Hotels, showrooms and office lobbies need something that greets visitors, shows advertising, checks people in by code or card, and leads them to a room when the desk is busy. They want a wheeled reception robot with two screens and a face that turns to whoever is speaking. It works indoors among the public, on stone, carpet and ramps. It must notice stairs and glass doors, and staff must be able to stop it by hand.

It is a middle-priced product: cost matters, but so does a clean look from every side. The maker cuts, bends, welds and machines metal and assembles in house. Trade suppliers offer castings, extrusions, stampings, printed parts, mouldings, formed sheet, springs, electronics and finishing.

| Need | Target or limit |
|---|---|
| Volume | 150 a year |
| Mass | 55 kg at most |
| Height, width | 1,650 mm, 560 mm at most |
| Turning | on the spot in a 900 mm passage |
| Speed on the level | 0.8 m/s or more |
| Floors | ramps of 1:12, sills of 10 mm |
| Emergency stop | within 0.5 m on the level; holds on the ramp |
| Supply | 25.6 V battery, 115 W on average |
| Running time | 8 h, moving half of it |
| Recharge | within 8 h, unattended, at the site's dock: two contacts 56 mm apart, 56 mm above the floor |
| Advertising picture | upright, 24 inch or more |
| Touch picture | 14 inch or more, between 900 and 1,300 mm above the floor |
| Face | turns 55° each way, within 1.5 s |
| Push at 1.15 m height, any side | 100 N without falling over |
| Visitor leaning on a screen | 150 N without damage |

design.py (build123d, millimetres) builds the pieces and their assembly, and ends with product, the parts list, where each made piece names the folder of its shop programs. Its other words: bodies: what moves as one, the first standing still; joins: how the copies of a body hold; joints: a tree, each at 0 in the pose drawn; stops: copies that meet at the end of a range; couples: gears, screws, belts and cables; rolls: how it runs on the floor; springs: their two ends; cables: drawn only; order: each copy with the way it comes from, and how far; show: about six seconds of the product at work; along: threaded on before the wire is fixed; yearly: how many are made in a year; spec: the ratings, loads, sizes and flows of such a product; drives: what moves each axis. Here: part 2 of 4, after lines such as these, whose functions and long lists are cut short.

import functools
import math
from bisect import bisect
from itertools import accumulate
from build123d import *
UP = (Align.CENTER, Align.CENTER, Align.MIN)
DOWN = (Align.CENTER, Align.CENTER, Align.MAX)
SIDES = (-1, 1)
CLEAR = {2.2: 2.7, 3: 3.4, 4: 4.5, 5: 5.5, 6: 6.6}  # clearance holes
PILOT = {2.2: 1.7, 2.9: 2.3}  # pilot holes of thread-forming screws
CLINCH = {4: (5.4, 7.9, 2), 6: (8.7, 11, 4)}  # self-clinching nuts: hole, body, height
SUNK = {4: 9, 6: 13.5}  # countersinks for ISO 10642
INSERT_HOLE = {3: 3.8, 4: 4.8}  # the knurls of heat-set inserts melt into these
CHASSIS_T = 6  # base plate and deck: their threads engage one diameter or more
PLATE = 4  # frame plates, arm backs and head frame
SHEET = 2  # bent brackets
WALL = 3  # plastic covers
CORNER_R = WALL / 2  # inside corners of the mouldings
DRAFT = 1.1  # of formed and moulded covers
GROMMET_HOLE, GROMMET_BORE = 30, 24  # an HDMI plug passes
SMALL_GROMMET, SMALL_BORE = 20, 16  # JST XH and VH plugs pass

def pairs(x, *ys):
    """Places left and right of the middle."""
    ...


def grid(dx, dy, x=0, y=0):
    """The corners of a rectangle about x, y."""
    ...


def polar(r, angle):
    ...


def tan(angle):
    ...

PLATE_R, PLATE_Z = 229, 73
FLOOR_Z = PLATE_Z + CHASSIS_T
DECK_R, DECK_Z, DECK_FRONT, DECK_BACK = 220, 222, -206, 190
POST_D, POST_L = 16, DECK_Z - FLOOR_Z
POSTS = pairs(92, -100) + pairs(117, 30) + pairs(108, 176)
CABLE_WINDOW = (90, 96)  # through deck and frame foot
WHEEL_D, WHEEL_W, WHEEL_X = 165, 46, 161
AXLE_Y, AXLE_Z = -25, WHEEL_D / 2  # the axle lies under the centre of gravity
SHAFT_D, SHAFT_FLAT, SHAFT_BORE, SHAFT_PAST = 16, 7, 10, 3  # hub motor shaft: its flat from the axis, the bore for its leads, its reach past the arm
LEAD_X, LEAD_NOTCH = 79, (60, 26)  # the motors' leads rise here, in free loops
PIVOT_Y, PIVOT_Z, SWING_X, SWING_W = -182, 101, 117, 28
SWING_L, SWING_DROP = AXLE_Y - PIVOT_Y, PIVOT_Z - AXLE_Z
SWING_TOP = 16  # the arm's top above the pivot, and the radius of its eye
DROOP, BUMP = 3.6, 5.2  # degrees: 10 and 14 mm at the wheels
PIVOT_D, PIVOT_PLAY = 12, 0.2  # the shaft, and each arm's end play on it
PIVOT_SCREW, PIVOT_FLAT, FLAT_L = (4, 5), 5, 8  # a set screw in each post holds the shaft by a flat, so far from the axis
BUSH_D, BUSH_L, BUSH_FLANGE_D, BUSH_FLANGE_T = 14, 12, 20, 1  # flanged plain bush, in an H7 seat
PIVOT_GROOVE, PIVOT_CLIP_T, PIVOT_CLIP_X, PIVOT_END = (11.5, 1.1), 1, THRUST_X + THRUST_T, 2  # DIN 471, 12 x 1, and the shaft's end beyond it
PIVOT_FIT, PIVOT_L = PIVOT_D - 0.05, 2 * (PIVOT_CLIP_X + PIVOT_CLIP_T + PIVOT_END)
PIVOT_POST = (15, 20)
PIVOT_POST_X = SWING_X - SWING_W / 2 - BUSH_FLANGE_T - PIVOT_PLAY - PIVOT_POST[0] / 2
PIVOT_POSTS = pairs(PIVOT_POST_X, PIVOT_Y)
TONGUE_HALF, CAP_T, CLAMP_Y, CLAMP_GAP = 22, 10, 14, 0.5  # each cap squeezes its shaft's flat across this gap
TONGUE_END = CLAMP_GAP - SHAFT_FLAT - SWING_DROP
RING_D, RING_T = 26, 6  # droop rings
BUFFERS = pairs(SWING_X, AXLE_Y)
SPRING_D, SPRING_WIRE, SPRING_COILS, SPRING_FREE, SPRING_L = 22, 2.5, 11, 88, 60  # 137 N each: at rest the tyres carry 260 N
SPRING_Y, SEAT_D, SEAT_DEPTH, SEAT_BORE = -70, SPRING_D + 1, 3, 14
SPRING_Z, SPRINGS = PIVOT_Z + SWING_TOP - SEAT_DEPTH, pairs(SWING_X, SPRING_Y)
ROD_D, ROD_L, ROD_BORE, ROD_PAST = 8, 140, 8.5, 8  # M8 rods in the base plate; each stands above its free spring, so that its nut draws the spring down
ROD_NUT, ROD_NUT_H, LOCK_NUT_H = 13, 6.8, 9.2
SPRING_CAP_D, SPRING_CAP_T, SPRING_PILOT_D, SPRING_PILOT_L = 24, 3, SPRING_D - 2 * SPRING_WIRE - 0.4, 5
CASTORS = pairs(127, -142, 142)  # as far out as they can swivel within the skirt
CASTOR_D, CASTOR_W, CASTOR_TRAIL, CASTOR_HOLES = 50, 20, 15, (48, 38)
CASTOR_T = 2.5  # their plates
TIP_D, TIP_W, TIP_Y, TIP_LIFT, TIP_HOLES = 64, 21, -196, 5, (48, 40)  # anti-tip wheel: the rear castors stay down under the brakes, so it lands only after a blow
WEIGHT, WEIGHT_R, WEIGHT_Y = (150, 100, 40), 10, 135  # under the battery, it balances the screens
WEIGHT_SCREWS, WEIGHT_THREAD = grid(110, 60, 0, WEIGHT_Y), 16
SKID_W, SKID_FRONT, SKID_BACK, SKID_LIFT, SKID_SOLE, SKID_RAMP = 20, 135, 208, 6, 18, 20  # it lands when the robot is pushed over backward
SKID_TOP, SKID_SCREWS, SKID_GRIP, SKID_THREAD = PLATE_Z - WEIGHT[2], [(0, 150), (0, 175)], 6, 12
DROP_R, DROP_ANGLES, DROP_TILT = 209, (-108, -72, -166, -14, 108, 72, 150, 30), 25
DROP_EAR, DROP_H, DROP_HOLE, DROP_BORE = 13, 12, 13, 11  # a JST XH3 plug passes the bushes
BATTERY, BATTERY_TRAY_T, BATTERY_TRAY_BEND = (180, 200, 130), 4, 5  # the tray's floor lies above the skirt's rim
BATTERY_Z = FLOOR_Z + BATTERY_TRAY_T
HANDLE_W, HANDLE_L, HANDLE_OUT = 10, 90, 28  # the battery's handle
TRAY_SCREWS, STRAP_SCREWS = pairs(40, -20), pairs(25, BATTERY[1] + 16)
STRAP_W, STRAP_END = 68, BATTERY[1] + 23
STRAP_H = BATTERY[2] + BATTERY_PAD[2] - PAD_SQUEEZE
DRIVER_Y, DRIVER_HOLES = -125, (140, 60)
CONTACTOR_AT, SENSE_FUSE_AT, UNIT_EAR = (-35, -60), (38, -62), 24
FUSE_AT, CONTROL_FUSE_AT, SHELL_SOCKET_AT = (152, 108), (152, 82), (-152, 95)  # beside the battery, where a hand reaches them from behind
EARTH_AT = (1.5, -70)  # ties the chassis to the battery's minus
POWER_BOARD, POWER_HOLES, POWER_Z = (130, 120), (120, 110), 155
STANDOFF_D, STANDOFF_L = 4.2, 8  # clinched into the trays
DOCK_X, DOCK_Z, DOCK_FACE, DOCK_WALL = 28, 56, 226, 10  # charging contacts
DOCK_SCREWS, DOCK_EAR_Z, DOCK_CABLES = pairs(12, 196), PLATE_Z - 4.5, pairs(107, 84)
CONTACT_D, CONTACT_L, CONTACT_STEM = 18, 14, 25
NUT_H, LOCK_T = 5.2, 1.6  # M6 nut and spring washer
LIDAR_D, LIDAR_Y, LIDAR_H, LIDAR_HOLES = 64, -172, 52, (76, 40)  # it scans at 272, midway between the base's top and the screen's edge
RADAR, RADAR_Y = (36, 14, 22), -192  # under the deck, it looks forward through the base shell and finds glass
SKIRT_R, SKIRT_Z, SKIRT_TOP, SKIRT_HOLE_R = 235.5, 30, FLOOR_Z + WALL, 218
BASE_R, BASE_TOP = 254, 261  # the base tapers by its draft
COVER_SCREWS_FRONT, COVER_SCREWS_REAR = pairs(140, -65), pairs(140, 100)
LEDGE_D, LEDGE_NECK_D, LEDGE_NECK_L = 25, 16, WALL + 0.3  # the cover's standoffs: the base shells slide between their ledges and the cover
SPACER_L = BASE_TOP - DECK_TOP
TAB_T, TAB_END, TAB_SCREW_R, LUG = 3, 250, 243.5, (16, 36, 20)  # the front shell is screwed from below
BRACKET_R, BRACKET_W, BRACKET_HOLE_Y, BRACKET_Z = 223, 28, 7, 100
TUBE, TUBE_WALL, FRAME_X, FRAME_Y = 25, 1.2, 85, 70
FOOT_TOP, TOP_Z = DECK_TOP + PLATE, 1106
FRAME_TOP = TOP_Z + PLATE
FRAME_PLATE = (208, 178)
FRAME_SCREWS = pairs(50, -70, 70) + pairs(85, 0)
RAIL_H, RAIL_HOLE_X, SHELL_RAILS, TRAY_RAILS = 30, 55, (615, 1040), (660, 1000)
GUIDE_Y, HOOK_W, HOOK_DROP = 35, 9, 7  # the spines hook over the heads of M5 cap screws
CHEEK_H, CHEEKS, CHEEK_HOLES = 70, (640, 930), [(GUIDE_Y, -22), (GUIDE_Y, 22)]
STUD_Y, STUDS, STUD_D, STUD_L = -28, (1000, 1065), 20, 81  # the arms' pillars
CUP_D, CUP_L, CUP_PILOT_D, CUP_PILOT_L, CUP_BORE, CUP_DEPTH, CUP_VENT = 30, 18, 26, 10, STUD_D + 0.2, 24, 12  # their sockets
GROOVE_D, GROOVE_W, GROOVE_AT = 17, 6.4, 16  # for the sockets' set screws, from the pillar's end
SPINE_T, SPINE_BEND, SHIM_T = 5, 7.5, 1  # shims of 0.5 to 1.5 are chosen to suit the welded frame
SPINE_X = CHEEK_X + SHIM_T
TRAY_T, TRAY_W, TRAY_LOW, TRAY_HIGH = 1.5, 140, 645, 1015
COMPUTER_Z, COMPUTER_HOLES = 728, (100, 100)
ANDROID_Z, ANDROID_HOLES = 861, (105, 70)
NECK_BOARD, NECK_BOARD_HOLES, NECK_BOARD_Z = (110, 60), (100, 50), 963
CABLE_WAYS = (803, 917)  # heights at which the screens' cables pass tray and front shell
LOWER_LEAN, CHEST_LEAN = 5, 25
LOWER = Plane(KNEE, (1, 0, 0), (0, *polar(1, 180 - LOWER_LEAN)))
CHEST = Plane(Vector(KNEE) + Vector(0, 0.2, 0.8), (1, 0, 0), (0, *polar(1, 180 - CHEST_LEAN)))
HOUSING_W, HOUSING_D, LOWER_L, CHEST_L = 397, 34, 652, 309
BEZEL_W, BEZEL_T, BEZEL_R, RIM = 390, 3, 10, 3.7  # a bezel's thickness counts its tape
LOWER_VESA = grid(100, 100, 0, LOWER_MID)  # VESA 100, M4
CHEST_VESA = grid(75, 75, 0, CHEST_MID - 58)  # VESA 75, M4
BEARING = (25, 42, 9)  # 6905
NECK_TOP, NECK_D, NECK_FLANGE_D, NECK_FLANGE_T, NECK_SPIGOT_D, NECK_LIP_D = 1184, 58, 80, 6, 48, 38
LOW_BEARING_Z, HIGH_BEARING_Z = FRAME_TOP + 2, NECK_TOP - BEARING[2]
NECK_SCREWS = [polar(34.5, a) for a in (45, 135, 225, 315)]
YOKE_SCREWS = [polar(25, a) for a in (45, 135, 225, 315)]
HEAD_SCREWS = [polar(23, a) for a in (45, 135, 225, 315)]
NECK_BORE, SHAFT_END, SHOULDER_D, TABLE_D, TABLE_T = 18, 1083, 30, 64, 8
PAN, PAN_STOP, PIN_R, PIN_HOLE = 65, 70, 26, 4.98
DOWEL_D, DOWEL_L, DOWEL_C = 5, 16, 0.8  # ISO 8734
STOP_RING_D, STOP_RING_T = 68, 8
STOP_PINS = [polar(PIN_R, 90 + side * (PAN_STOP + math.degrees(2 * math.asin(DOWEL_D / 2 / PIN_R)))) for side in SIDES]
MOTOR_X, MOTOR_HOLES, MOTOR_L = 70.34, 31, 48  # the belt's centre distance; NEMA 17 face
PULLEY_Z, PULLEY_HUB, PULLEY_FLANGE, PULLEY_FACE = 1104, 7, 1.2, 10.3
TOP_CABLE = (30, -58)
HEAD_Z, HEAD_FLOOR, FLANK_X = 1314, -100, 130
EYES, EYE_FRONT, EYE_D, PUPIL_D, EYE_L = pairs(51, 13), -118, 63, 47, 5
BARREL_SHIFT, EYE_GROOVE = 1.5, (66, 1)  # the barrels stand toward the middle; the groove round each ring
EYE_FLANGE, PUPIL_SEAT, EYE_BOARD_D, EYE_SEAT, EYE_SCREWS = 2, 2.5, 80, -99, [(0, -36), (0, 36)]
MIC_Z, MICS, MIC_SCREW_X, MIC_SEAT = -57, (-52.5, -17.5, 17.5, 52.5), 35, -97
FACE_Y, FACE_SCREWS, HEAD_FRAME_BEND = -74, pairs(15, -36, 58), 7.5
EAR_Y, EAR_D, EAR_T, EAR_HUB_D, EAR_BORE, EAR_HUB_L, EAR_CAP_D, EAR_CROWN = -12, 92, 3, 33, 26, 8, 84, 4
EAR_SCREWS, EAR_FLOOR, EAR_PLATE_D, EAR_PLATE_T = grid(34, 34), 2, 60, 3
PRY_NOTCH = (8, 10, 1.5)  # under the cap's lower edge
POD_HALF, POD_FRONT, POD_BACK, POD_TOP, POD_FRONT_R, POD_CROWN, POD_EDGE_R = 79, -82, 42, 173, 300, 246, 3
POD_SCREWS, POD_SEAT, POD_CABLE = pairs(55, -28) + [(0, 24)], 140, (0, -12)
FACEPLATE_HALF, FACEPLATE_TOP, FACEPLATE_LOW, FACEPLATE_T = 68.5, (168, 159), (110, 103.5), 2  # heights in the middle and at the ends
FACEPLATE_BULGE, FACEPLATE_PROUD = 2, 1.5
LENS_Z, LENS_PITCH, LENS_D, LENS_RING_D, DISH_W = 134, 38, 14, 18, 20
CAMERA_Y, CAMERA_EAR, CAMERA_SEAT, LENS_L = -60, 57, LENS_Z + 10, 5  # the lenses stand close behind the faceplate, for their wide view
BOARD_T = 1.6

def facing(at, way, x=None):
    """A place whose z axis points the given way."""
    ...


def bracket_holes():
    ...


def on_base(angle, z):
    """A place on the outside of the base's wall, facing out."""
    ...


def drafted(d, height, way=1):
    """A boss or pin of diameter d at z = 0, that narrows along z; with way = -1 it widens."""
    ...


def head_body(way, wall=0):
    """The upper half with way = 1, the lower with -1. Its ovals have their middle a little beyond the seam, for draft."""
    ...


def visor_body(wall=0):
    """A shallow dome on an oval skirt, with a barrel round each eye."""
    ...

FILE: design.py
def make_visor():
    def forward(y, spots):
        return Locations(*[facing((x, y, z), (0, -1, 0)) for x, z in spots])

    eye_screws, mic_screws, mics = [(x, z + v) for x, z in EYES for _, v in EYE_SCREWS], pairs(MIC_SCREW_X, MIC_Z), [(x, MIC_Z) for x in MICS]
    with BuildPart() as room:
        add(visor_body(WALL))
        with forward(FACE_Y, FACE_SCREWS):  # bosses to the head frame
            Cone(3.6, 4.1, 40, align=UP, mode=Mode.SUBTRACT)
        with forward(EYE_SEAT, eye_screws):
            add(drafted(4.6, 18, -1), mode=Mode.SUBTRACT)
        with forward(MIC_SEAT, mic_screws):
            add(drafted(4.6, 18, -1), mode=Mode.SUBTRACT)
        with forward(MIC_SEAT, mics):  # sound tubes
            add(drafted(6, 18, -1), mode=Mode.SUBTRACT)
    with BuildPart() as visor:
        add(visor_body())
        add(room.part, mode=Mode.SUBTRACT)
        with forward(FACE_Y, FACE_SCREWS):
            Cone(3.6, 3.85, 20, align=UP)
            Cylinder(INSERT_HOLE[3] / 2, 7.5, align=UP, mode=Mode.SUBTRACT)
            Cone(1.85, 1.55, 33, align=UP, mode=Mode.SUBTRACT)
        with forward(EYE_SEAT, eye_screws):
            Cylinder(PILOT[2.2] / 2, 6.5, align=UP, mode=Mode.SUBTRACT)
        with forward(MIC_SEAT, mic_screws):
            Cylinder(PILOT[2.2] / 2, 8, align=UP, mode=Mode.SUBTRACT)
        with forward(MIC_SEAT, mics):
            Cone(1.65, 1.4, 20, align=UP, mode=Mode.SUBTRACT)
        with forward(EYE_FRONT + WALL + 1, EYES):
            Cylinder(EYE_D / 2 + 0.2, 2 * WALL, align=UP, mode=Mode.SUBTRACT)
        with forward(EYE_FRONT, EYES):
            Hole(EYE_GROOVE[0] / 2, EYE_GROOVE[1])
    return visor.part


def make_eye_ring():
    """Opal diffuser; its face is at z = 0."""
    with BuildPart() as ring:
        Cylinder(EYE_D / 2, EYE_L, align=DOWN)
        with Locations((0, 0, -EYE_L)):
            Cylinder(EYE_D / 2 + EYE_FLANGE, EYE_FLANGE, align=UP)
        CounterBoreHole(PUPIL_D / 2 - PUPIL_SEAT, PUPIL_D / 2, BEZEL_T, EYE_L)
    return ring.part


def make_pupil():
    with BuildPart() as pupil:
        Cylinder(PUPIL_D / 2 - 0.15, BEZEL_T, align=DOWN)
    return pupil.part


def make_ear_ring():
    """Ties the two head shells together."""
    with BuildPart() as ring:
        Cylinder(EAR_D / 2, EAR_T, align=UP)
        chamfer(ring.edges().group_by(Axis.Z)[-1], 1.2)
        Cylinder(EAR_HUB_D / 2, EAR_HUB_L, align=DOWN)
        chamfer(ring.edges().group_by(Axis.Z)[0], 0.6)
        with Locations((0, 0, EAR_T)):
            Hole(EAR_BORE / 2, EAR_T + EAR_HUB_L)
            with Locations(*EAR_SCREWS):
                CounterBoreHole(CLEAR[3] / 2, 3.2, EAR_T - EAR_FLOOR, EAR_T)
            with Locations((0, -EAR_D / 2)):
                Box(*PRY_NOTCH, align=(Align.CENTER, Align.MIN, Align.MAX), mode=Mode.SUBTRACT)
    return ring.part


def make_ear_plate():
    """The ear ring's screws draw it against the inside of both shells."""
    with BuildPart() as plate:
        with BuildSketch():
            Circle(EAR_PLATE_D / 2)
            Circle(EAR_HUB_D / 2 + 0.2, mode=Mode.SUBTRACT)
            with Locations(*EAR_SCREWS):
                Circle(1.5, mode=Mode.SUBTRACT)  # M3
        extrude(amount=EAR_PLATE_T)
    return plate.part


def make_ear_cap():
    """Hides the ear ring's screws; four fingers snap 0.7 behind the ring's hub, and their ramps let go when it is prised."""
    r, tip = EAR_BORE / 2 - 0.2, -EAR_T - EAR_HUB_L - 0.15
    with BuildPart() as cap:
        with BuildSketch(Plane.XZ):
            with BuildLine():
                Polyline((0, EAR_CROWN), (0, 0), (r - 1.2, 0), (r - 1.2, tip - 3.4), (r - 0.3, tip - 3.4), (r + 0.9, tip - 1.2), (r + 0.9, tip - 0.7), (r, tip + 0.2), (r, 0), (EAR_CAP_D / 2, 0), (EAR_CAP_D / 2, 1))
                TangentArc((0, EAR_CROWN), (EAR_CAP_D / 2, 1), tangent=(1, 0))
            make_face()
        revolve(axis=Axis.Z)
        for turn in (0, 90):
            Box(40, 10, 20, rotation=(0, 0, turn), align=DOWN, mode=Mode.SUBTRACT)
        with Locations(*EAR_SCREWS):
            Cylinder(3.4, 1, align=UP, mode=Mode.SUBTRACT)
    return cap.part


def pod_body(wall=0):
    """Its sizes hold at the lenses; it widens downward by its draft."""
    low = 70
    flare = (LENS_Z - low) * tan(DRAFT)
    half, front, back = POD_HALF + flare - wall, POD_FRONT - flare + wall * 4 / 3, POD_BACK + flare - wall
    sag = POD_FRONT_R - math.sqrt(POD_FRONT_R ** 2 - half ** 2)
    with BuildPart() as body:
        with BuildSketch(Plane.XY.offset(low)) as plan:
            with BuildLine():
                ThreePointArc((-half, front + sag), (0, front), (half, front + sag))
                Polyline((half, front + sag), (half, back), (-half, back), (-half, front + sag))
            make_face()
            fillet(plan.vertices().group_by(Axis.Y)[0], 10 - wall)
            fillet(plan.vertices().group_by(Axis.Y)[-1], 51 - wall)
        extrude(amount=120, taper=DRAFT)
        with Locations(Pos(0, POD_FRONT + 12, POD_TOP - POD_CROWN) * Rot(0, 90, 0)):
            Sphere(POD_CROWN - wall, mode=Mode.INTERSECT)
        fillet(body.faces().filter_by(GeomType.SPHERE).edges(), POD_EDGE_R + (CORNER_R - POD_EDGE_R) * wall / WALL)
    return body.part


def behind_front(depth):
    """All that lies deeper than this under the pod's front."""
    with BuildPart() as part:
        with Locations((0, POD_FRONT + POD_FRONT_R, LENS_Z)):
            Cone(POD_FRONT_R - depth + 60 * tan(DRAFT), POD_FRONT_R - depth - 60 * tan(DRAFT), 120)
    return part.part


def faceplate_blank(play, depth):
    """The faceplate's outline, from the given depth under the pod's front outward."""
    half = FACEPLATE_HALF - FACEPLATE_BULGE - play
    with BuildPart() as blank:
        with BuildSketch(Plane.XZ.offset(60)) as outline:
            with BuildLine():
                top = ThreePointArc((-half, FACEPLATE_TOP[1] - play), (0, FACEPLATE_TOP[0] - play), (half, FACEPLATE_TOP[1] - play))
                low = ThreePointArc((-half, FACEPLATE_LOW[1] + play), (0, FACEPLATE_LOW[0] + play), (half, FACEPLATE_LOW[1] + play))
                for end, side in enumerate(SIDES):
                    ThreePointArc(top @ end, (top @ end + low @ end) / 2 + (side * FACEPLATE_BULGE, 0), low @ end)
            make_face()
            fillet(outline.vertices(), 10 - play)
        extrude(amount=60)
        add(behind_front(depth), mode=Mode.SUBTRACT)
    return blank.part


def pod_front_cuts():
    """The faceplate's recess, and the lenses' slot behind it."""
    with BuildPart() as cuts:
        add(faceplate_blank(0, FACEPLATE_T))
        with BuildSketch(Plane.XZ.offset(70)):
            with Locations((0, LENS_Z)):
                SlotCenterToCenter(2 * LENS_PITCH, LENS_D + 6)
        extrude(amount=20)
    return cuts.part


POD_GAP = 0.4  # over the head


def make_camera_pod():
    bosses = [*[(x, y, POD_SEAT) for x, y in POD_SCREWS], *[(side * CAMERA_EAR, CAMERA_Y, CAMERA_SEAT) for side in SIDES]]
    with BuildPart() as boss:
        add(drafted(6, 40, -1))
        Cylinder(PILOT[2.9] / 2, 40, align=UP, mode=Mode.SUBTRACT)
    with BuildPart() as room:
        add(pod_body(WALL))
        with Locations(*bosses):
            add(boss.part, mode=Mode.SUBTRACT)
    with BuildPart() as pod:
        add(pod_body())
        add(room.part, mode=Mode.SUBTRACT)
        add(head_body(1, -POD_GAP), mode=Mode.SUBTRACT)
        add(pod_front_cuts(), mode=Mode.SUBTRACT)
    return pod.part


def make_pod_faceplate():
    with BuildPart() as dish:  # the shallow field round the lenses
        with BuildSketch(Plane.XZ.offset(60)):
            SlotArc(Edge.make_three_point_arc((-LENS_PITCH, LENS_Z), (0, LENS_Z + 3), (LENS_PITCH, LENS_Z)), DISH_W)
        extrude(amount=30)
        add(behind_front(0.8 - FACEPLATE_PROUD), mode=Mode.SUBTRACT)
    with BuildPart() as plate:
        add(faceplate_blank(0.3, FACEPLATE_T - 0.05))
        add(behind_front(-FACEPLATE_PROUD), mode=Mode.INTERSECT)
        fillet(plate.faces().filter_by(GeomType.CONE).sort_by(Axis.Y)[0].edges(), FACEPLATE_PROUD + 0.5)
        add(dish.part, mode=Mode.SUBTRACT)
        for x in (-LENS_PITCH, 0, LENS_PITCH):
            y = POD_FRONT + POD_FRONT_R - math.sqrt((POD_FRONT_R + FACEPLATE_PROUD) ** 2 - x ** 2)
            with Locations(facing((x, y - 2, LENS_Z), (0, -1, 0))):
                CounterSinkHole(LENS_D / 2, LENS_RING_D / 2 + 2.8, 10, 90)
    return plate.part


# ---- Chassis plates
def cut_holes(holes):
    """A sketch of round holes, from (diameter, places) pairs. Tapped holes are at their major diameter."""
    with BuildSketch() as sketch:
        for d, spots in holes:
            with Locations(*spots):
                Circle(d / 2)
    return sketch.sketch


def bent(middle, t, inside=None):
    """The section of a bent sheet about its middle line; the inside radius is one thickness unless given."""
    inside = inside or t
    line = [Vector(*p) for p in middle]
    normals = [(b - a).normalized().rotate(Axis.Z, 90) for a, b in zip(line, line[1:])]
    outs = [(p + q) / (1 + p.dot(q)) * t / 2 for p, q in zip([normals[0], *normals], [*normals, normals[-1]])]
    with BuildSketch() as section:
        Polygon(*[p - out for p, out in zip(line, outs)], *[p + out for p, out in zip(line, outs)][::-1], align=None)
        for k in range(1, len(line) - 1):
            turn = math.copysign(1, normals[k - 1].cross(normals[k]).Z)
            for side, radius in ((turn, inside), (-turn, inside + t)):
                fillet(section.vertices().sort_by_distance(line[k] + outs[k] * side)[0], radius)
    return section.sketch


CASTOR_SCREWS = [spot for at in CASTORS for spot in grid(*CASTOR_HOLES, *at)] + grid(*TIP_HOLES, 0, TIP_Y)
DROP_SCREWS = [tuple((Rot(0, 0, a) * Pos(DROP_R, side * DROP_EAR)).position)[:2] for a in DROP_ANGLES for side in SIDES]
DROP_CABLES = [polar(DROP_R, a) for a in DROP_ANGLES[:4]]  # the rear sensors' leads run under the plate
DRIVER_SCREWS = grid(*DRIVER_HOLES, 0, DRIVER_Y)
UNIT_SCREWS = [(x + side * UNIT_EAR, y) for x, y in (CONTACTOR_AT, FUSE_AT, CONTROL_FUSE_AT, SENSE_FUSE_AT, SHELL_SOCKET_AT) for side in SIDES]
LIDAR_SCREWS = grid(*LIDAR_HOLES, 0, LIDAR_Y)
LIDAR_CABLE = (-62, -172)
RADAR_SCREWS = pairs(UNIT_EAR, RADAR_Y)


def make_base_plate(sunk=True):
    with BuildPart() as plate:
        with BuildSketch() as outline:
            Circle(PLATE_R)
            with Locations(*pairs(WHEEL_X, AXLE_Y)):
                Rectangle(WHEEL_W + 10, WHEEL_D + 10, mode=Mode.SUBTRACT)
            with Locations(*pairs(SWING_X + 2, AXLE_Y)):
                Rectangle(SWING_W + 14, 2 * TONGUE_HALF + 12, mode=Mode.SUBTRACT)
            with Locations(*pairs(LEAD_X + 20, AXLE_Y - 4)):
                Rectangle(*LEAD_NOTCH, mode=Mode.SUBTRACT)
            fillet(outline.vertices().filter_by(lambda v: abs(v.X) < PLATE_R - 1), 3)
            add(cut_holes([(CLEAR[6], POSTS + PIVOT_POSTS), (ROD_D, SPRINGS), (5, CASTOR_SCREWS), (3, DROP_SCREWS), (DROP_HOLE, DROP_CABLES), (SMALL_GROMMET, DOCK_CABLES),
                           (4, bracket_holes() + TRAY_SCREWS + STRAP_SCREWS + DRIVER_SCREWS + UNIT_SCREWS + DOCK_SCREWS + [EARTH_AT])]), mode=Mode.SUBTRACT)
            with Locations((0, DRIVER_Y)):
                RectangleRounded(116, 54, 12, mode=Mode.SUBTRACT)  # air for the motor driver
        extrude(amount=CHASSIS_T)
        if sunk:
            with Locations(*[(x, y, CHASSIS_T) for x, y in WEIGHT_SCREWS]):
                CounterSinkHole(CLEAR[6] / 2, SUNK[6] / 2, CHASSIS_T, 90)
    return plate.part


def make_counterweight():
    with BuildPart() as weight:
        Box(*WEIGHT, align=DOWN)
        fillet(weight.edges().filter_by(Axis.Z), WEIGHT_R)
        with Locations(*[(x, y - WEIGHT_Y) for x, y in WEIGHT_SCREWS]):
            Hole(3, WEIGHT_THREAD)
        with Locations(*[facing((x, y - WEIGHT_Y, -WEIGHT[2]), (0, 0, -1)) for x, y in SKID_SCREWS]):
            Hole(2.5, SKID_THREAD)
    return weight.part


def make_rear_skid():
    """Under the counterweight; its ramp slides over sills."""
    toe = SKID_BACK - SKID_SOLE
    with BuildPart() as skid:
        with BuildSketch(Plane.YZ) as section:
            Polygon((SKID_BACK, SKID_TOP), (SKID_FRONT, SKID_TOP), (SKID_FRONT, SKID_LIFT + (toe - SKID_FRONT) * tan(SKID_RAMP)), (toe, SKID_LIFT), (SKID_BACK, SKID_LIFT), align=None)
            fillet(section.vertices().group_by(Axis.Y)[0], 8)
        extrude(amount=SKID_W / 2, both=True)
        with Locations(*[facing((x, y, 0), (0, 0, -1)) for x, y in SKID_SCREWS]):
            CounterBoreHole(CLEAR[5] / 2, CLEAR[5], SKID_TOP - SKID_GRIP)
    return skid.part


def make_deck():
    with BuildPart() as deck:
        with BuildSketch() as outline:
            Circle(DECK_R)
            with Locations((0, DECK_FRONT)):
                Rectangle(2 * DECK_R + 2, DECK_BACK - DECK_FRONT, align=(Align.CENTER, Align.MIN), mode=Mode.INTERSECT)
            with Locations(*pairs(DECK_R, 0)):
                Rectangle(2 * (DECK_R - 160), 2 * DECK_R, mode=Mode.SUBTRACT)
            fillet(outline.vertices(), 15)
            RectangleRounded(*CABLE_WINDOW, 12, mode=Mode.SUBTRACT)
            with Locations((0, 132)):
                RectangleRounded(170, 64, 15, mode=Mode.SUBTRACT)
            with Locations((0, -116)):
                RectangleRounded(150, 32, 12, mode=Mode.SUBTRACT)
            add(cut_holes([(CLEAR[6], POSTS + PIVOT_POSTS), (6, BUFFERS), (CLINCH[6][0], FRAME_SCREWS), (CLEAR[5], COVER_SCREWS_FRONT + COVER_SCREWS_REAR),
                           (3, LIDAR_SCREWS + RADAR_SCREWS), (SMALL_GROMMET, [LIDAR_CABLE])]), mode=Mode.SUBTRACT)
        extrude(amount=CHASSIS_T)
    return deck.part


POST_THREAD, SHORT_THREAD, END_CHAMFER = 16, 12, 0.5
LEDGE_STEPS = [(LEDGE_NECK_D, LEDGE_NECK_L), None]  # diameter and length, at the top and at the foot


def pillar(d, length, thread, depth, steps=(None, None)):
    """A round bar that is tapped at both ends, which may be stepped."""
    ends = [Pos(0, 0, length), Rot(180, 0, 0)]
    with BuildPart() as part:
        Cylinder(d / 2, length, align=UP)
        for end, step in zip(ends, steps):
            if step:
                with Locations(end * Pos(0, 0, -step[1])):
                    add(ring(d + 1, *step), mode=Mode.SUBTRACT)
        rims = part.edges().filter_by(GeomType.CIRCLE).group_by(Axis.Z)
        chamfer([level.sort_by(SortBy.RADIUS)[-1] for level in rims], END_CHAMFER)
        with Locations(*ends):
            Hole(thread / 2, depth)
    return part.part


def make_deck_post():
    return pillar(POST_D, POST_L, 6, POST_THREAD)


def make_pivot_post():
    """Carries the deck and the pivot shaft. The thread in its foot runs out into the shaft's seat."""
    with BuildPart() as post:
        Box(*PIVOT_POST, POST_L, align=UP)
        with Locations(*[facing((side * PIVOT_POST[0] / 2, 0, PIVOT_Z - FLOOR_Z), (side, 0, 0)) for side in SIDES]):
            CounterSinkHole(PIVOT_D / 2, PIVOT_D / 2 + END_CHAMFER, PIVOT_POST[0], 90)
        with Locations(facing((0, -PIVOT_POST[1] / 2, PIVOT_Z - FLOOR_Z), (0, -1, 0))):
            Hole(PIVOT_SCREW[0] / 2, PIVOT_POST[1] / 2)
        with Locations(Pos(0, 0, POST_L)):
            Hole(3, POST_THREAD)
        with Locations(Rot(180, 0, 0)):
            Hole(3, PIVOT_Z - FLOOR_Z)
    return post.part


def make_pivot_shaft():
    """It stands still in both posts, and the arms turn on its ends."""
    with BuildPart() as shaft:
        Cylinder(PIVOT_FIT / 2, PIVOT_L)
        chamfer(shaft.edges().filter_by(GeomType.CIRCLE), END_CHAMFER)
        with Locations(*[facing((0, 0, side * (PIVOT_L / 2 - PIVOT_END)), (0, 0, -side)) for side in SIDES]):
            add(ring(PIVOT_D + 1, *PIVOT_GROOVE), mode=Mode.SUBTRACT)
        with Locations(*[(0, PIVOT_FLAT, side * PIVOT_POST_X) for side in SIDES]):
            Box(PIVOT_D, PIVOT_D, FLAT_L, align=(Align.CENTER, Align.MIN, Align.CENTER), mode=Mode.SUBTRACT)
    return shaft.part


def make_cover_standoff():
    return pillar(LEDGE_D, SPACER_L, 5, SHORT_THREAD, LEDGE_STEPS)


def make_arm_pillar():
    """Its foot is screwed to the arm's back, and its grooved end goes into the frame's socket."""
    with BuildPart() as part:
        Cylinder(STUD_D / 2, STUD_L, align=UP)
        chamfer(part.edges().filter_by(GeomType.CIRCLE), END_CHAMFER)
        with Locations((0, 0, STUD_L - GROOVE_AT - GROOVE_W / 2)):
            add(ring(STUD_D + 1, GROOVE_D, GROOVE_W), mode=Mode.SUBTRACT)
        with Locations(Rot(180, 0, 0)):
            Hole(3, POST_THREAD)
    return part.part


CLAMP_THREAD = 18


def swing_underside(y):
    """At the end of the droop it lies flat on the ring."""
    return y, (FLOOR_Z + RING_T - PIVOT_Z) / math.cos(math.radians(DROOP)) + y * tan(DROOP)


def swing_outline():
    """About the pivot, which lies in the round eye. The motor's shaft lies in the saddle below."""
    near, far = SWING_L - TONGUE_HALF, SWING_L + TONGUE_HALF
    hollow = swing_underside(near)
    with BuildSketch() as outline:
        with BuildLine():
            beam = Polyline(polar(SWING_TOP, DROOP - 90), hollow, (near, TONGUE_END), (far, TONGUE_END), (far, SWING_TOP), (0, SWING_TOP))
            ThreePointArc(beam @ 1, (-SWING_TOP, 0), beam @ 0)
        make_face()
        fillet(outline.vertices().sort_by_distance(hollow)[0], 6)
        with Locations((SWING_L, -SWING_DROP - 10)):
            SlotCenterToCenter(20, SHAFT_D + 0.04, rotation=90, mode=Mode.SUBTRACT)
    return outline.sketch


def make_trailing_arm():
    with BuildPart() as arm:
        extrude(Plane.YZ * swing_outline(), SWING_W / 2, both=True)
        with Locations((0, SPRING_Y - PIVOT_Y, SWING_TOP)):
            CounterBoreHole(SEAT_BORE / 2, SEAT_D / 2, SEAT_DEPTH)
        with Locations(*[facing((side * SWING_W / 2, 0, 0), (side, 0, 0)) for side in SIDES]):
            CounterSinkHole(BUSH_D / 2, BUSH_D / 2 + END_CHAMFER, SWING_W, 90)
        with Locations(*[facing((0, SWING_L + side * CLAMP_Y, TONGUE_END), (0, 0, -1)) for side in SIDES]):
            Cylinder(3, CLAMP_THREAD, align=DOWN, mode=Mode.SUBTRACT)
    return arm.part


def make_clamp_cap():
    with BuildPart() as cap:
        with BuildSketch():
            RectangleRounded(SWING_W, 2 * TONGUE_HALF + 2, 4)
            add(cut_holes([(CLEAR[6], [(0, side * CLAMP_Y) for side in SIDES])]), mode=Mode.SUBTRACT)
        extrude(amount=CAP_T)
    return cap.part


def ring(outer, inner, height):
    with BuildPart() as part:
        Cylinder(outer / 2, height, align=UP)
        Cylinder(inner / 2, height, align=UP, mode=Mode.SUBTRACT)
    return part.part


def make_droop_ring():
    return ring(RING_D, ROD_BORE, RING_T)


def make_suspension_spring():
    return ring(SPRING_D, SPRING_D - 2 * SPRING_WIRE, SPRING_L)


def make_spring_cap():
    """It bears on the spring at z = 0, and its pilot centres it."""
    with BuildPart() as cap:
        Cylinder(SPRING_CAP_D / 2, SPRING_CAP_T, align=UP)
        Cylinder(SPRING_PILOT_D / 2, SPRING_PILOT_L, align=DOWN)
        chamfer(cap.edges().sort_by(Axis.Z)[0], END_CHAMFER)
        Hole(ROD_BORE / 2)
    return cap.part


def make_battery_tray():
    t = BATTERY_TRAY_T
    half = BATTERY[0] / 2 + 1 + t / 2
    with BuildPart() as tray:
        with BuildSketch(Plane.XZ):
            add(bent([(-half, 26), (-half, t / 2), (half, t / 2), (half, 26)], t, BATTERY_TRAY_BEND))
        extrude(amount=-(BATTERY[1] - 25))
        with BuildSketch():  # tongues for the screws
            with Locations((0, -32)):
                RectangleRounded(106, 60, 12, align=(Align.CENTER, Align.MIN))
            with Locations((0, STRAP_END)):
                RectangleRounded(STRAP_W, 60, 6, align=(Align.CENTER, Align.MAX))
        extrude(amount=t)
        with BuildSketch():
            add(cut_holes([(CLEAR[4], TRAY_SCREWS + STRAP_SCREWS)]))
        extrude(amount=t, mode=Mode.SUBTRACT)
    return tray.part

def make_battery_strap():
    """Its foot is screwed down behind the battery, and its lip presses the pad on it."""
    back, top = BATTERY[1] + SHEET / 2, STRAP_H + SHEET / 2
    with BuildPart() as strap:
        with BuildSketch(Plane.YZ):
            add(bent([(STRAP_END, SHEET / 2), (back, SHEET / 2), (back, top), (back - 70, top)], SHEET))
        extrude(amount=STRAP_W / 2, both=True)
        with Locations(*[(x, y, SHEET) for x, y in STRAP_SCREWS]):
            Hole(CLEAR[4] / 2, SHEET)
        with BuildSketch(Plane.XZ.offset(-BATTERY[1])):  # the battery's handle stands through this
            with Locations((0, BATTERY[2] / 2)):
                RectangleRounded(HANDLE_W + 4, HANDLE_L + 6, 3)
        extrude(amount=-SHEET, mode=Mode.SUBTRACT)
    return strap.part


def make_base_tray():
    """Stops the battery in front, and carries the power board."""
    with BuildPart() as tray:
        with BuildSketch(Plane.YZ):
            add(bent([(-32, SHEET / 2), (-SHEET / 2, SHEET / 2), (-SHEET / 2, POWER_Z - BATTERY_Z + POWER_BOARD[1] / 2 + 2)], SHEET))
        extrude(amount=68, both=True)
        with Locations(*[(x, y, SHEET) for x, y in TRAY_SCREWS]):
            Hole(CLEAR[4] / 2, SHEET)
        with Locations(*[facing((x, 0, z), (0, 1, 0)) for x, z in grid(*POWER_HOLES, 0, POWER_Z - BATTERY_Z)]):
            Hole(STANDOFF_D / 2, SHEET)
    return tray.part


BRACKET_SAG = 0.42  # its straight edge is a chord of the shell


def make_shell_bracket():
    """Built on +x, with its foot at z = 0; its leg leans with the shell."""
    x = BASE_R - WALL - BRACKET_SAG - SHEET / 2
    with BuildPart() as bracket:
        with BuildSketch(Plane.XZ):
            add(bent([(BRACKET_R - 7, SHEET / 2), (x - SHEET / 2 * tan(DRAFT), SHEET / 2), (x - 30 * tan(DRAFT), 30)], SHEET))
        extrude(amount=BRACKET_W / 2, both=True)
        with Locations(*[(BRACKET_R, side * BRACKET_HOLE_Y, SHEET) for side in SIDES]):
            Hole(CLEAR[4] / 2, SHEET)
        with Locations(Pos(0, 0, -SKIRT_TOP) * on_base(0, BRACKET_Z)):
            Hole(CLINCH[4][0] / 2, 8)
    return bracket.part


def make_shell_tab(sunk=True):
    """Built on +x; it reaches out over the skirt, under a lug of the front base shell."""
    with BuildPart() as tab:
        with BuildSketch():
            with Locations((TAB_END, 0)):
                RectangleRounded(TAB_END - BRACKET_R + 7, BRACKET_W, 4, align=(Align.MAX, Align.CENTER))
            add(cut_holes([(CLEAR[4], [(BRACKET_R, side * BRACKET_HOLE_Y) for side in SIDES])]), mode=Mode.SUBTRACT)
        extrude(amount=TAB_T)
        if sunk:
            with Locations(facing((TAB_SCREW_R, 0, 0), (0, 0, -1))):
                CounterSinkHole(CLEAR[4] / 2, SUNK[4] / 2, TAB_T, 90)
    return tab.part


def make_dock_block():
    """Insulates the two charging contacts, under the back of the base plate."""
    with BuildPart() as block:
        with BuildSketch(Plane.YZ) as section:
            Polygon((DOCK_FACE, PLATE_Z), (188, PLATE_Z), (188, DOCK_EAR_Z), (DOCK_FACE - DOCK_WALL, DOCK_EAR_Z), (DOCK_FACE - DOCK_WALL, DOCK_Z - 13), (DOCK_FACE, DOCK_Z - 13), align=None)
            fillet(section.vertices().sort_by_distance((DOCK_FACE - DOCK_WALL, DOCK_EAR_Z, 0))[0], 4)
        extrude(amount=42, both=True)
        with Locations(*[(x, y, PLATE_Z) for x, y in DOCK_SCREWS]):
            Hole(CLEAR[4] / 2, PLATE_Z - DOCK_EAR_Z)
        with Locations(*[(x, y, PLATE_Z) for x, y in STRAP_SCREWS]):  # for the tips of the strap's screws
            Hole(CLEAR[4] / 2, 2)
        with Locations(*[facing((side * DOCK_X, DOCK_FACE, DOCK_Z), (0, 1, 0)) for side in SIDES]):
            Hole(CLEAR[6] / 2, DOCK_WALL)
        with Locations(facing((0, DOCK_FACE, DOCK_Z), (0, 1, 0))):
            Hole(5.1, DOCK_WALL)
    return block.part


RELIEF_D, RELIEF_W = 4.6, 2


def make_dock_contact():
    with BuildPart() as contact:
        Cylinder(CONTACT_D / 2, CONTACT_L, align=UP)
        chamfer(contact.edges().sort_by(Axis.Z)[-1], 2)
        Cylinder(3, CONTACT_STEM, align=DOWN)  # M6
        chamfer(contact.edges().sort_by(Axis.Z)[0], 0.7)
        with Locations((0, 0, -RELIEF_W)):
            add(ring(7, RELIEF_D, RELIEF_W), mode=Mode.SUBTRACT)  # thread relief
    return contact.part


# ---- Welded frame (MIG fillets), and what it carries
def make_frame_post():
    with BuildPart() as post:
        with BuildSketch():
            RectangleRounded(TUBE, TUBE, 2 * TUBE_WALL)
            RectangleRounded(TUBE - 2 * TUBE_WALL, TUBE - 2 * TUBE_WALL, TUBE_WALL, mode=Mode.SUBTRACT)
        extrude(amount=TOP_Z - FOOT_TOP)
    return post.part


FRAME_POSTS = grid(2 * FRAME_X, 2 * FRAME_Y)


def make_frame_foot():
    with BuildPart() as foot:
        with BuildSketch():
            RectangleRounded(*FRAME_PLATE, 8)
            RectangleRounded(*CABLE_WINDOW, 12, mode=Mode.SUBTRACT)
            add(cut_holes([(CLEAR[6], FRAME_SCREWS), (7, FRAME_POSTS)]), mode=Mode.SUBTRACT)  # the posts are vented
        extrude(amount=PLATE)
    return foot.part


MOTOR_SCREWS = grid(MOTOR_HOLES, MOTOR_HOLES, MOTOR_X)


def make_frame_top():
    with BuildPart() as top:
        with BuildSketch():
            RectangleRounded(*FRAME_PLATE, 8)
            add(cut_holes([(NECK_SPIGOT_D + 0.3, [(0, 0)]), (4, NECK_SCREWS), (SMALL_GROMMET, [TOP_CABLE])]), mode=Mode.SUBTRACT)
            with Locations((MOTOR_X, 0)):  # slots, to tighten the belt
                SlotCenterToCenter(3, 22.4, mode=Mode.SUBTRACT)
            with Locations(*MOTOR_SCREWS):
                SlotCenterToCenter(3, 4, mode=Mode.SUBTRACT)
            with Locations((-70, 0)):
                RectangleRounded(40, 80, 10, mode=Mode.SUBTRACT)
        extrude(amount=PLATE)
    return top.part


def frame_plate(width, height, holes):
    with BuildPart() as plate:
        with BuildSketch():
            RectangleRounded(width, height, 3)
            add(cut_holes(holes), mode=Mode.SUBTRACT)
        extrude(amount=PLATE)
    return plate.part


def make_frame_rail():
    return frame_plate(2 * FRAME_X, RAIL_H, [(4, pairs(RAIL_HOLE_X, 0))])


def make_frame_cheek():
    return frame_plate(2 * FRAME_Y, CHEEK_H, [(4, CHEEK_HOLES), (5, [(GUIDE_Y, 0)]), (40, [(-15, 0)])])


SHOULDER_Z = sum(STUDS) / 2


def make_shoulder_plate():
    return frame_plate(2 * FRAME_Y, STUDS[1] - STUDS[0] + CUP_D + 10, [(CUP_PILOT_D + 0.3, [(STUD_Y, z - SHOULDER_Z) for z in STUDS]), (66, [(20, 0)])])


CUP_SCREW_Z = CUP_L - CUP_DEPTH + GROOVE_AT


def make_arm_socket():
    """Welded into the shoulder plate, whose face is z = 0. Its set screw points along x, to the robot's back."""
    with BuildPart() as socket:
        Cylinder(CUP_D / 2, CUP_L, align=UP)
        Cylinder(CUP_PILOT_D / 2, CUP_PILOT_L, align=DOWN)
        with Locations((0, 0, CUP_L)):
            CounterSinkHole(CUP_BORE / 2, CUP_BORE / 2 + 1, CUP_DEPTH, 90)
            Hole(CUP_VENT / 2, CUP_L + CUP_PILOT_L)
        with Locations(facing((0, 0, CUP_SCREW_Z), (1, 0, 0))):
            Cylinder(3, CUP_D, align=UP, mode=Mode.SUBTRACT)  # M6
    return socket.part


TRAY_STANDOFFS = grid(*COMPUTER_HOLES, 0, COMPUTER_Z) + grid(*ANDROID_HOLES, 0, ANDROID_Z) + grid(*NECK_BOARD_HOLES, 0, NECK_BOARD_Z)
BOARD_TRAY_SCREWS = pairs(RAIL_HOLE_X, *TRAY_RAILS)


def make_board_tray():
    """Lies flat, with y for the height above the floor."""
    half = (TRAY_W - TRAY_T) / 2
    with BuildPart() as tray:
        with BuildSketch(Plane.XZ.offset(-TRAY_LOW)):
            add(bent([(-half, 12), (-half, TRAY_T / 2), (half, TRAY_T / 2), (half, 12)], TRAY_T))
        extrude(amount=TRAY_LOW - TRAY_HIGH)
        with BuildSketch():
            add(cut_holes([(CLEAR[4], BOARD_TRAY_SCREWS), (STANDOFF_D, TRAY_STANDOFFS), (GROMMET_HOLE, [(0, z) for z in CABLE_WAYS])]))
        extrude(amount=TRAY_T, mode=Mode.SUBTRACT)
    return tray.part


SPINE_SCREWS = [(y, level + z) for level in CHEEKS for y, z in CHEEK_HOLES]
SPINE_FLANGES = [(LOWER, LOWER_VESA), (CHEST, CHEST_VESA)]


@functools.cache
def make_right_screen_spine():
    """Ties both monitors together, and reaches back through the front shell to the frame's cheeks, where it drops over two guide screws."""
    back, edge, margin = -HOUSING_D - SPINE_T / 2, -HOUSING_D - SPINE_T - SPINE_BEND, 10

    def on(plane, y, z):
        point = plane.from_local_coords((0, y, z))
        return point.Y, point.Z

    low, high = LOWER_VESA[0][1] - margin, CHEST_VESA[1][1] + margin
    tongues = [[(root, z + CHEEK_H / 2), (50, z + CHEEK_H / 2), (50, z - CHEEK_H / 2), (root - 12, z - CHEEK_H / 2)] for z, root in zip(CHEEKS[::-1], (-142, -188))]
    with BuildSketch() as hook:  # about the guide screw, with a flared way in
        with Locations((0, -HOOK_DROP / 2)):
            SlotCenterToCenter(HOOK_DROP, HOOK_W, rotation=90)
        flank = [(0, HOOK_W / 2), (8, HOOK_W / 2), (16, HOOK_W / 2 + 3)]
        Polygon(*[(u, -HOOK_DROP - v) for u, v in flank], *[(u, v - HOOK_DROP) for u, v in flank[::-1]], align=None)
    with BuildPart() as spine:
        with BuildSketch(Plane.YZ.offset(SPINE_X)) as web:
            Polygon(on(LOWER, low, edge), on(LOWER, edge * tan((CHEST_LEAN - LOWER_LEAN) / 2), edge), on(CHEST, high, edge), on(CHEST, high, edge - 7), on(CHEST, 100, edge - 22),
                    *tongues[0], on(LOWER, -80, edge - 26), *tongues[1], on(LOWER, low, edge - 14), align=None)
            fillet(web.vertices().filter_by(lambda v: v.X > 0), 8)
            add(cut_holes([(CLEAR[4], SPINE_SCREWS), (40, [(-5, z) for z in CHEEKS])]), mode=Mode.SUBTRACT)
            with Locations(*[(GUIDE_Y, z) for z in CHEEKS]):
                add(hook.sketch, mode=Mode.SUBTRACT)
        extrude(amount=SPINE_T)
        for plane, holes in SPINE_FLANGES:
            (x, first), (_, last) = holes[2:]
            with BuildSketch(Plane(plane.location * Plane.XZ.offset(margin - first).location)):
                add(bent([(x - margin, back), (SPINE_X + SPINE_T / 2, back), (SPINE_X + SPINE_T / 2, edge - 2)], SPINE_T, SPINE_BEND))
            extrude(amount=first - last - 2 * margin)
            with Locations(*[plane.location * Pos(u, v, -HOUSING_D) for u, v in holes[2:]]):
                Hole(CLEAR[4] / 2, SPINE_T)
    return spine.part


def make_left_screen_spine():
    with BuildPart() as spine:
        add(mirror(make_right_screen_spine(), Plane.YZ, mode=Mode.PRIVATE))
    return spine.part


def make_spine_shim():
    """Slid in from behind, between cheek and spine, until its slot meets the guide screw."""
    with BuildPart() as shim:
        with BuildSketch():
            with Locations((GUIDE_Y + 6, 0)):
                RectangleRounded(42, CHEEK_H - 10, 4)
            with Locations((GUIDE_Y - 10, 0)):
                SlotCenterToCenter(20, HOOK_W, mode=Mode.SUBTRACT)
            add(cut_holes([(CLEAR[5], CHEEK_HOLES)]), mode=Mode.SUBTRACT)
        extrude(amount=SHIM_T)
    return shim.part


# ---- Neck: heights count from the frame's top
NECK_L, NECK_SPIGOT_L, YOKE_THREAD = NECK_TOP - FRAME_TOP, 3, 8


def make_neck_housing():
    with BuildPart() as part:
        with BuildSketch(Plane.XZ):
            seat = LOW_BEARING_Z - FRAME_TOP
            Polygon((NECK_LIP_D / 2, -NECK_SPIGOT_L), (NECK_SPIGOT_D / 2 - 0.5, -NECK_SPIGOT_L), (NECK_SPIGOT_D / 2, 0.5 - NECK_SPIGOT_L), (NECK_SPIGOT_D / 2, 0), (NECK_FLANGE_D / 2, 0), (NECK_FLANGE_D / 2, NECK_FLANGE_T),
                    (NECK_D / 2, NECK_FLANGE_T), (NECK_D / 2, NECK_L - 0.5), (NECK_D / 2 - 0.5, NECK_L), (BEARING[1] / 2 + 0.5, NECK_L), (BEARING[1] / 2, NECK_L - 0.5),
                    (BEARING[1] / 2, seat), (NECK_LIP_D / 2, seat), align=None)
        revolve(axis=Axis.Z)
        with Locations(*[(x, y, NECK_FLANGE_T) for x, y in NECK_SCREWS]):
            Hole(CLEAR[4] / 2, NECK_FLANGE_T)
        with Locations(*[(x, y, NECK_L) for x, y in YOKE_SCREWS]):
            Hole(1.5, YOKE_THREAD)
    return part.part


SLEEVE_D, SLEEVE_L = BEARING[1] - 0.2, HIGH_BEARING_Z - LOW_BEARING_Z - BEARING[2]


def make_bearing_spacer():
    return ring(SLEEVE_D, NECK_LIP_D, SLEEVE_L)


def make_stop_ring():
    """Clamps the yoke to the neck housing; its two pins stop the head 5 degrees beyond its range."""
    with BuildPart() as part:
        with BuildSketch():
            Circle(STOP_RING_D / 2)
            add(cut_holes([(SHOULDER_D + 2, [(0, 0)]), (CLEAR[3], YOKE_SCREWS), (PIN_HOLE, STOP_PINS)]), mode=Mode.SUBTRACT)
        extrude(amount=STOP_RING_T)
    return part.part


CLIP_GROOVE, CLIP_T, PILOT_L = (23.9, 1.3), 1.2, 2.5  # DIN 471, 25 x 1.2
TABLE_Z, MAGNET_HOLE = HEAD_Z + HEAD_FLOOR - FRAME_TOP, 6.1
SHAFT_FLAT_X, SHAFT_FLAT_TOP = BEARING[0] / 2 - 0.5, PULLEY_Z + 1 - FRAME_TOP


def make_neck_shaft():
    """Hollow, for the head's cables. Its table carries the head, the stop pin and the home magnet."""
    end, r, groove = SHAFT_END - FRAME_TOP, BEARING[0] / 2, LOW_BEARING_Z - FRAME_TOP
    with BuildPart() as shaft:
        with BuildSketch(Plane.XZ):
            Polygon((NECK_BORE / 2, end), (r - 0.8, end), (r, end + 0.8), (r, groove - CLIP_GROOVE[1]), (CLIP_GROOVE[0] / 2, groove - CLIP_GROOVE[1]), (CLIP_GROOVE[0] / 2, groove), (r, groove),
                    (r, NECK_L), (SHOULDER_D / 2, NECK_L), (SHOULDER_D / 2, TABLE_Z - TABLE_T), (TABLE_D / 2, TABLE_Z - TABLE_T), (TABLE_D / 2, TABLE_Z), (SHOULDER_D / 2, TABLE_Z),
                    (SHOULDER_D / 2, TABLE_Z + PILOT_L - 0.5), (SHOULDER_D / 2 - 0.5, TABLE_Z + PILOT_L), (NECK_BORE / 2, TABLE_Z + PILOT_L), align=None)
        revolve(axis=Axis.Z)
        with Locations((-SHAFT_FLAT_X, 0, SHAFT_FLAT_TOP)):  # for the pulley's set screw
            Box(2, 20, 30, align=(Align.MAX, Align.CENTER, Align.MAX), mode=Mode.SUBTRACT)
        with BuildSketch(Plane.XY.offset(TABLE_Z)):
            add(cut_holes([(4, HEAD_SCREWS), (PIN_HOLE, [(0, PIN_R)]), (MAGNET_HOLE, [(0, -PIN_R)])]))
        extrude(amount=-TABLE_T, mode=Mode.SUBTRACT)
    return shaft.part


def make_head_frame():
    floor, y = HEAD_FLOOR + WALL + PLATE / 2, FACE_Y + PLATE / 2
    with BuildPart() as frame:
        with BuildSketch(Plane.YZ):
            add(bent([(28, floor), (y, floor), (y, FACE_SCREWS[-1][1] + 9)], PLATE, HEAD_FRAME_BEND))
        extrude(amount=25, both=True)
        with BuildSketch(Plane.XY.offset(floor)):
            add(cut_holes([(CLEAR[4], HEAD_SCREWS), (NECK_BORE + 6, [(0, 0)])]))
        extrude(amount=PLATE, both=True, mode=Mode.SUBTRACT)
        with BuildSketch(Plane.XZ.offset(-y)):
            add(cut_holes([(CLEAR[3], FACE_SCREWS), (SMALL_GROMMET, [(0, MIC_Z)])]))
            with Locations((0, 11)):
                SlotOverall(64, 20, rotation=90)
        extrude(amount=PLATE, both=True, mode=Mode.SUBTRACT)
    return frame.part


# ---- The maker's circuit boards, bare
def board(size, holes):
    with BuildPart() as part:
        with BuildSketch():
            RectangleRounded(*size, 2)
            add(cut_holes([(3.2, grid(*holes))]), mode=Mode.SUBTRACT)
        extrude(amount=BOARD_T)
    return part.part


def make_power_board():
    return board(POWER_BOARD, POWER_HOLES)


def make_neck_board():
    return board(NECK_BOARD, NECK_BOARD_HOLES)


def make_eye_board():
    with BuildPart() as part:
        with BuildSketch():
            Circle(EYE_BOARD_D / 2)
            add(cut_holes([(CLEAR[2.2], EYE_SCREWS)]), mode=Mode.SUBTRACT)
        extrude(amount=BOARD_T)
    return part.part


# ---- Bought fasteners
BUTTON_HEADS = {3: (5.7, 1.65, 2), 4: (7.6, 2.2, 2.5), 5: (9.5, 2.75, 3), 6: (10.5, 3.3, 4)}  # ISO 7380: head, its height, key
CAP_HEADS = {3: (5.5, 3, 2.5), 4: (7, 4, 3), 5: (8.5, 5, 4), 6: (10, 6, 5)}  # ISO 4762
PAN_HEADS = {2.2: (4.2, 1.8), 2.9: (5.5, 2.4), 4.8: (9.1, 4)}  # thread-forming screws


@functools.cache
def make_screw(name):
    """By its name, such as ISO7380 M4x8. The head bears on z = 0."""
    kind, size = name.split()
    d, length = (float(v) for v in size.lstrip("M").split("x"))
    head, high, *key = {"ISO7380": BUTTON_HEADS, "ISO4762": CAP_HEADS, "TAPPING": PAN_HEADS}[kind][d]
    with BuildPart() as screw:
        with BuildSketch(Plane.XZ):
            tip = [(0.1 * d, -length), (d / 2, 0.8 * d - length)] if kind == "TAPPING" else [(0.38 * d, -length), (d / 2, 0.12 * d - length)]
            crown = {"ISO7380": [(0.5, 0.15), (0.42, 0.58), (0.24, 1)], "ISO4762": [(0.5, 0.9), (0.45, 1)], "TAPPING": [(0.5, 0.58), (0.33, 1)]}[kind]
            Polygon((0, -length), *tip, (d / 2, 0), (head / 2, 0), *[(u * head, v * high) for u, v in crown], (0, high), align=None)
        revolve(axis=Axis.Z)
        with BuildSketch(Plane.XY.offset(high)):
            if key:
                RegularPolygon(key[0] / 2, 6, major_radius=False)
            else:
                Rectangle(0.5 * head, 0.12 * head)
                Rectangle(0.12 * head, 0.5 * head)
        extrude(amount=-0.55 * high, mode=Mode.SUBTRACT)
    return screw.part


def make_sunk_screw(d, length):
    """ISO 10642; the head's top is z = 0."""
    with BuildPart() as screw:
        with BuildSketch(Plane.XZ):
            Polygon((0, -length), (0.4 * d, -length), (d / 2, 0.1 * d - length), (d / 2, -0.62 * d), (1.12 * d, 0), (0, 0), align=None)
        revolve(axis=Axis.Z)
        with BuildSketch():
            RegularPolygon(BUTTON_HEADS[d][2] / 2, 6, major_radius=False)
        extrude(amount=-0.45 * d, mode=Mode.SUBTRACT)
    return screw.part


def make_lock_washer():
    """DIN 127 B, M6, pressed flat."""
    with BuildPart() as washer:
        add(ring(11.8, 6.1, LOCK_T))
        with Locations(Pos(5, 0, LOCK_T / 2) * Rot(30, 0, 0)):
            Box(6, 0.4, 4 * LOCK_T, mode=Mode.SUBTRACT)
    return washer.part


def make_pivot_bush():
    """Its flange bears on z = 0."""
    with BuildPart() as bush:
        add(flanged(BUSH_FLANGE_D, BUSH_FLANGE_T, BUSH_D, BUSH_L - BUSH_FLANGE_T))
        chamfer(bush.edges().sort_by(Axis.Z)[0], END_CHAMFER)
        Hole(PIVOT_D / 2)
    return bush.part


def make_pivot_circlip():
    """DIN 471, 12 x 1, as it sits in its groove."""
    inner = PIVOT_GROOVE[0] / 2
    with BuildPart() as clip:
        with BuildSketch():
            with Locations((0, 0.4)):
                Circle(inner + 1.4)
            with Locations(*pairs(3.2, -6.6)):
                Circle(1.8)
                Circle(0.85, mode=Mode.SUBTRACT)
            Circle(inner, mode=Mode.SUBTRACT)
            Rectangle(3.3, PIVOT_D, align=(Align.CENTER, Align.MAX), mode=Mode.SUBTRACT)
        extrude(amount=PIVOT_CLIP_T)
    return clip.part


def make_spring_rod():
    with BuildPart() as rod:
        Cylinder(ROD_D / 2, ROD_L, align=DOWN)
        chamfer(rod.edges().sort_by(Axis.Z)[0], 0.6)
    return rod.part


def make_nut(d, flats, height):
    with BuildPart() as nut:
        with BuildSketch():
            RegularPolygon(flats / 2, 6, major_radius=False)
            Circle(d / 2, mode=Mode.SUBTRACT)
        extrude(amount=height)
    return nut.part


def make_spring_nut():
    """ISO 7040, with its nylon insert."""
    with BuildPart() as nut:
        add(make_nut(ROD_D, ROD_NUT, ROD_NUT_H))
        with Locations((0, 0, ROD_NUT_H)):
            Cone(6.1, 5.2, LOCK_NUT_H - ROD_NUT_H, align=UP)
        Hole(ROD_D / 2)
    return nut.part


def flanged(d, height, shank, length, bore=0):
    """A head on z = 0 and a shank below it: clinch nuts, rivet nuts, barrels."""
    with BuildPart() as part:
        Cylinder(d / 2, height, align=UP)
        Cylinder(shank / 2, length, align=DOWN)
        if bore:
            Hole(bore / 2)
    return part.part


def make_clinch_nut(d):
    hole, body, height = CLINCH[d]
    return flanged(body, height, hole, 0.9, d)


def make_insert(d, length):
    with BuildPart() as insert:
        Cylinder(d / 2 + 0.5, length, align=DOWN)
        Hole(d / 2)
    return insert.part


def make_standoff(d, flats, length, stud=8):
    with BuildPart() as standoff:
        with BuildSketch():
            RegularPolygon(flats / 2, 6, major_radius=False)
        extrude(amount=length)
        Cylinder(d / 2, stud, align=DOWN)
        with Locations((0, 0, length)):
            Hole(d / 2, stud + 2)
    return standoff.part


def make_grommet(panel):
    with BuildPart() as grommet:
        with Locations((0, 0, 1), (0, 0, -panel - 1)):
            Cylinder(GROMMET_HOLE / 2 + 2, 2)
        fillet(grommet.edges().filter_by(GeomType.CIRCLE), 0.8)
        Cylinder(GROMMET_HOLE / 2, panel, align=DOWN)
        Hole(GROMMET_BORE / 2)
    return grommet.part


def make_snap_grommet(panel):
    """Its flange bears on z = 0, and a barb snaps under the plate."""
    with BuildPart() as grommet:
        add(flanged(SMALL_GROMMET + 3, 1.5, SMALL_GROMMET - 0.2, panel + 3))
        with Locations((0, 0, -panel - 0.2)):
            Cone(SMALL_GROMMET / 2 - 0.1, SMALL_GROMMET / 2 + 0.4, 2.8, align=DOWN)
        Hole(SMALL_BORE / 2)
    return grommet.part


def make_dowel_pin():
    with BuildPart() as pin:
        with Locations((0, 0, DOWEL_C)):
            Cylinder(DOWEL_D / 2, DOWEL_L - DOWEL_C, align=UP)
        fillet(pin.edges().sort_by(Axis.Z)[-1], 0.08 * DOWEL_D)  # the end that is struck
        Cone(DOWEL_D / 2 - DOWEL_C * tan(15), DOWEL_D / 2, DOWEL_C, align=UP)  # the lead
    return pin.part


def make_magnet():
    with BuildPart() as magnet:
        Cylinder(3, 3, align=UP)
        chamfer(magnet.edges().filter_by(GeomType.CIRCLE), 0.3)
    return magnet.part


def make_circlip():
    inner = CLIP_GROOVE[0] / 2
    with BuildPart() as clip:
        with BuildSketch():
            with Locations((0, 0.6)):
                Circle(inner + 2.4)
            with Locations(*pairs(4.1, -13.5)):
                Circle(2.6)
                Circle(1, mode=Mode.SUBTRACT)
            Circle(inner, mode=Mode.SUBTRACT)
            Rectangle(4.2, 20, align=(Align.CENTER, Align.MAX), mode=Mode.SUBTRACT)
        extrude(amount=CLIP_T)
    return clip.part


def make_outer_ring():
    """Of a neck bearing, with its balls and seals."""
    with BuildPart() as part:
        add(ring(BEARING[1], BEARING[1] - 5, BEARING[2]))
        with Locations((0, 0, 0.5)):
            add(ring(BEARING[1] - 4, SHOULDER_D + 0.1, BEARING[2] - 1))
    return part.part


def make_inner_ring():
    return ring(SHOULDER_D, BEARING[0], BEARING[2])


TERMINAL_T = 0.8


def make_ring_terminal(d):
    with BuildPart() as terminal:
        with BuildSketch():
            Circle(d)
            Rectangle(5, 10, align=(Align.CENTER, Align.MAX))
            Circle(d / 2 + 0.2, mode=Mode.SUBTRACT)
        extrude(amount=TERMINAL_T)
        with Locations(facing((0, -9, 2.6), (0, -1, 0))):
            Cylinder(2.6, 10, align=UP)
    return terminal.part


# ---- Hub motor: z points out of the robot, from the middle of the tread
MOTOR_SHOULDER = SWING_X + SWING_W / 2 - WHEEL_X
HUB_BEARINGS = (-20, 8)  # 6003: 17 x 35 x 10


def make_hub_stator():
    """With the magnet body of its brake, whose disc and springs are left off"""
    with BuildPart() as stator:
        with BuildSketch(Plane.XY.offset(-9)):  # laminations on their spider
            Circle(36)
            with PolarLocations(43, 27):
                Rectangle(16, 6.5)
            with PolarLocations(24, 6):
                Circle(7, mode=Mode.SUBTRACT)
        extrude(amount=16)
        with Locations((0, 0, 7)):
            add(ring(90, 46, 7))
        with Locations((0, 0, MOTOR_SHOULDER)):
            Cylinder(11, 9, align=UP)
            Cylinder(8.45, 18 - MOTOR_SHOULDER, align=UP)
            Cylinder(SHAFT_D / 2, SWING_W + SHAFT_PAST, align=DOWN)
            Hole(SHAFT_BORE / 2, SWING_W + SHAFT_PAST)
            with Locations((0, -SHAFT_FLAT, 0)):
                Box(SHAFT_D, 4, SWING_W + SHAFT_PAST, align=(Align.CENTER, Align.MAX, Align.MAX), mode=Mode.SUBTRACT)
    return stator.part


def make_hub_rotor():
    """The drum with its cover and its ring of magnets."""
    with BuildPart() as drum:
        with BuildSketch(Plane.XZ):
            Polygon((17.5, -21), (64, -21), (64, 21), (56, 21), (52, 19), (26, 19), (22, 22), (0, 22), (0, 18.5), (17.5, 18.5), (17.5, 8), (22, 8), (22, 15), (55, 15),
                    (55, -17), (22, -17), (22, -10), (17.5, -10), align=None)
        revolve(axis=Axis.Z)
        with Locations((0, 0, -1)):
            with PolarLocations(53.7, 30):
                Box(3.4, 9.5, 18)
        with Locations((0, 0, -21)):
            with PolarLocations(59.5, 6):
                Cylinder(3, 1.5, align=DOWN)  # the cover's screws
    return drum.part


def make_hub_bearing():
    return ring(35, 17, 10)


def make_tyre():
    with BuildPart() as tyre:
        Cylinder(WHEEL_D / 2, WHEEL_W)
        fillet(tyre.edges().filter_by(GeomType.CIRCLE), 4)
        Hole(64)
    return tyre.part


# ---- Castors: the plate's top is z = 0, and the wheel trails toward +y
CASTOR_HUB = 28


def castor_plate(holes):
    with BuildPart() as plate:
        with BuildSketch():
            RectangleRounded(holes[0] + 12, holes[1] + 12, 6)
            add(cut_holes([(CLEAR[5], grid(*holes))]), mode=Mode.SUBTRACT)
        extrude(amount=-CASTOR_T)
    return plate.part
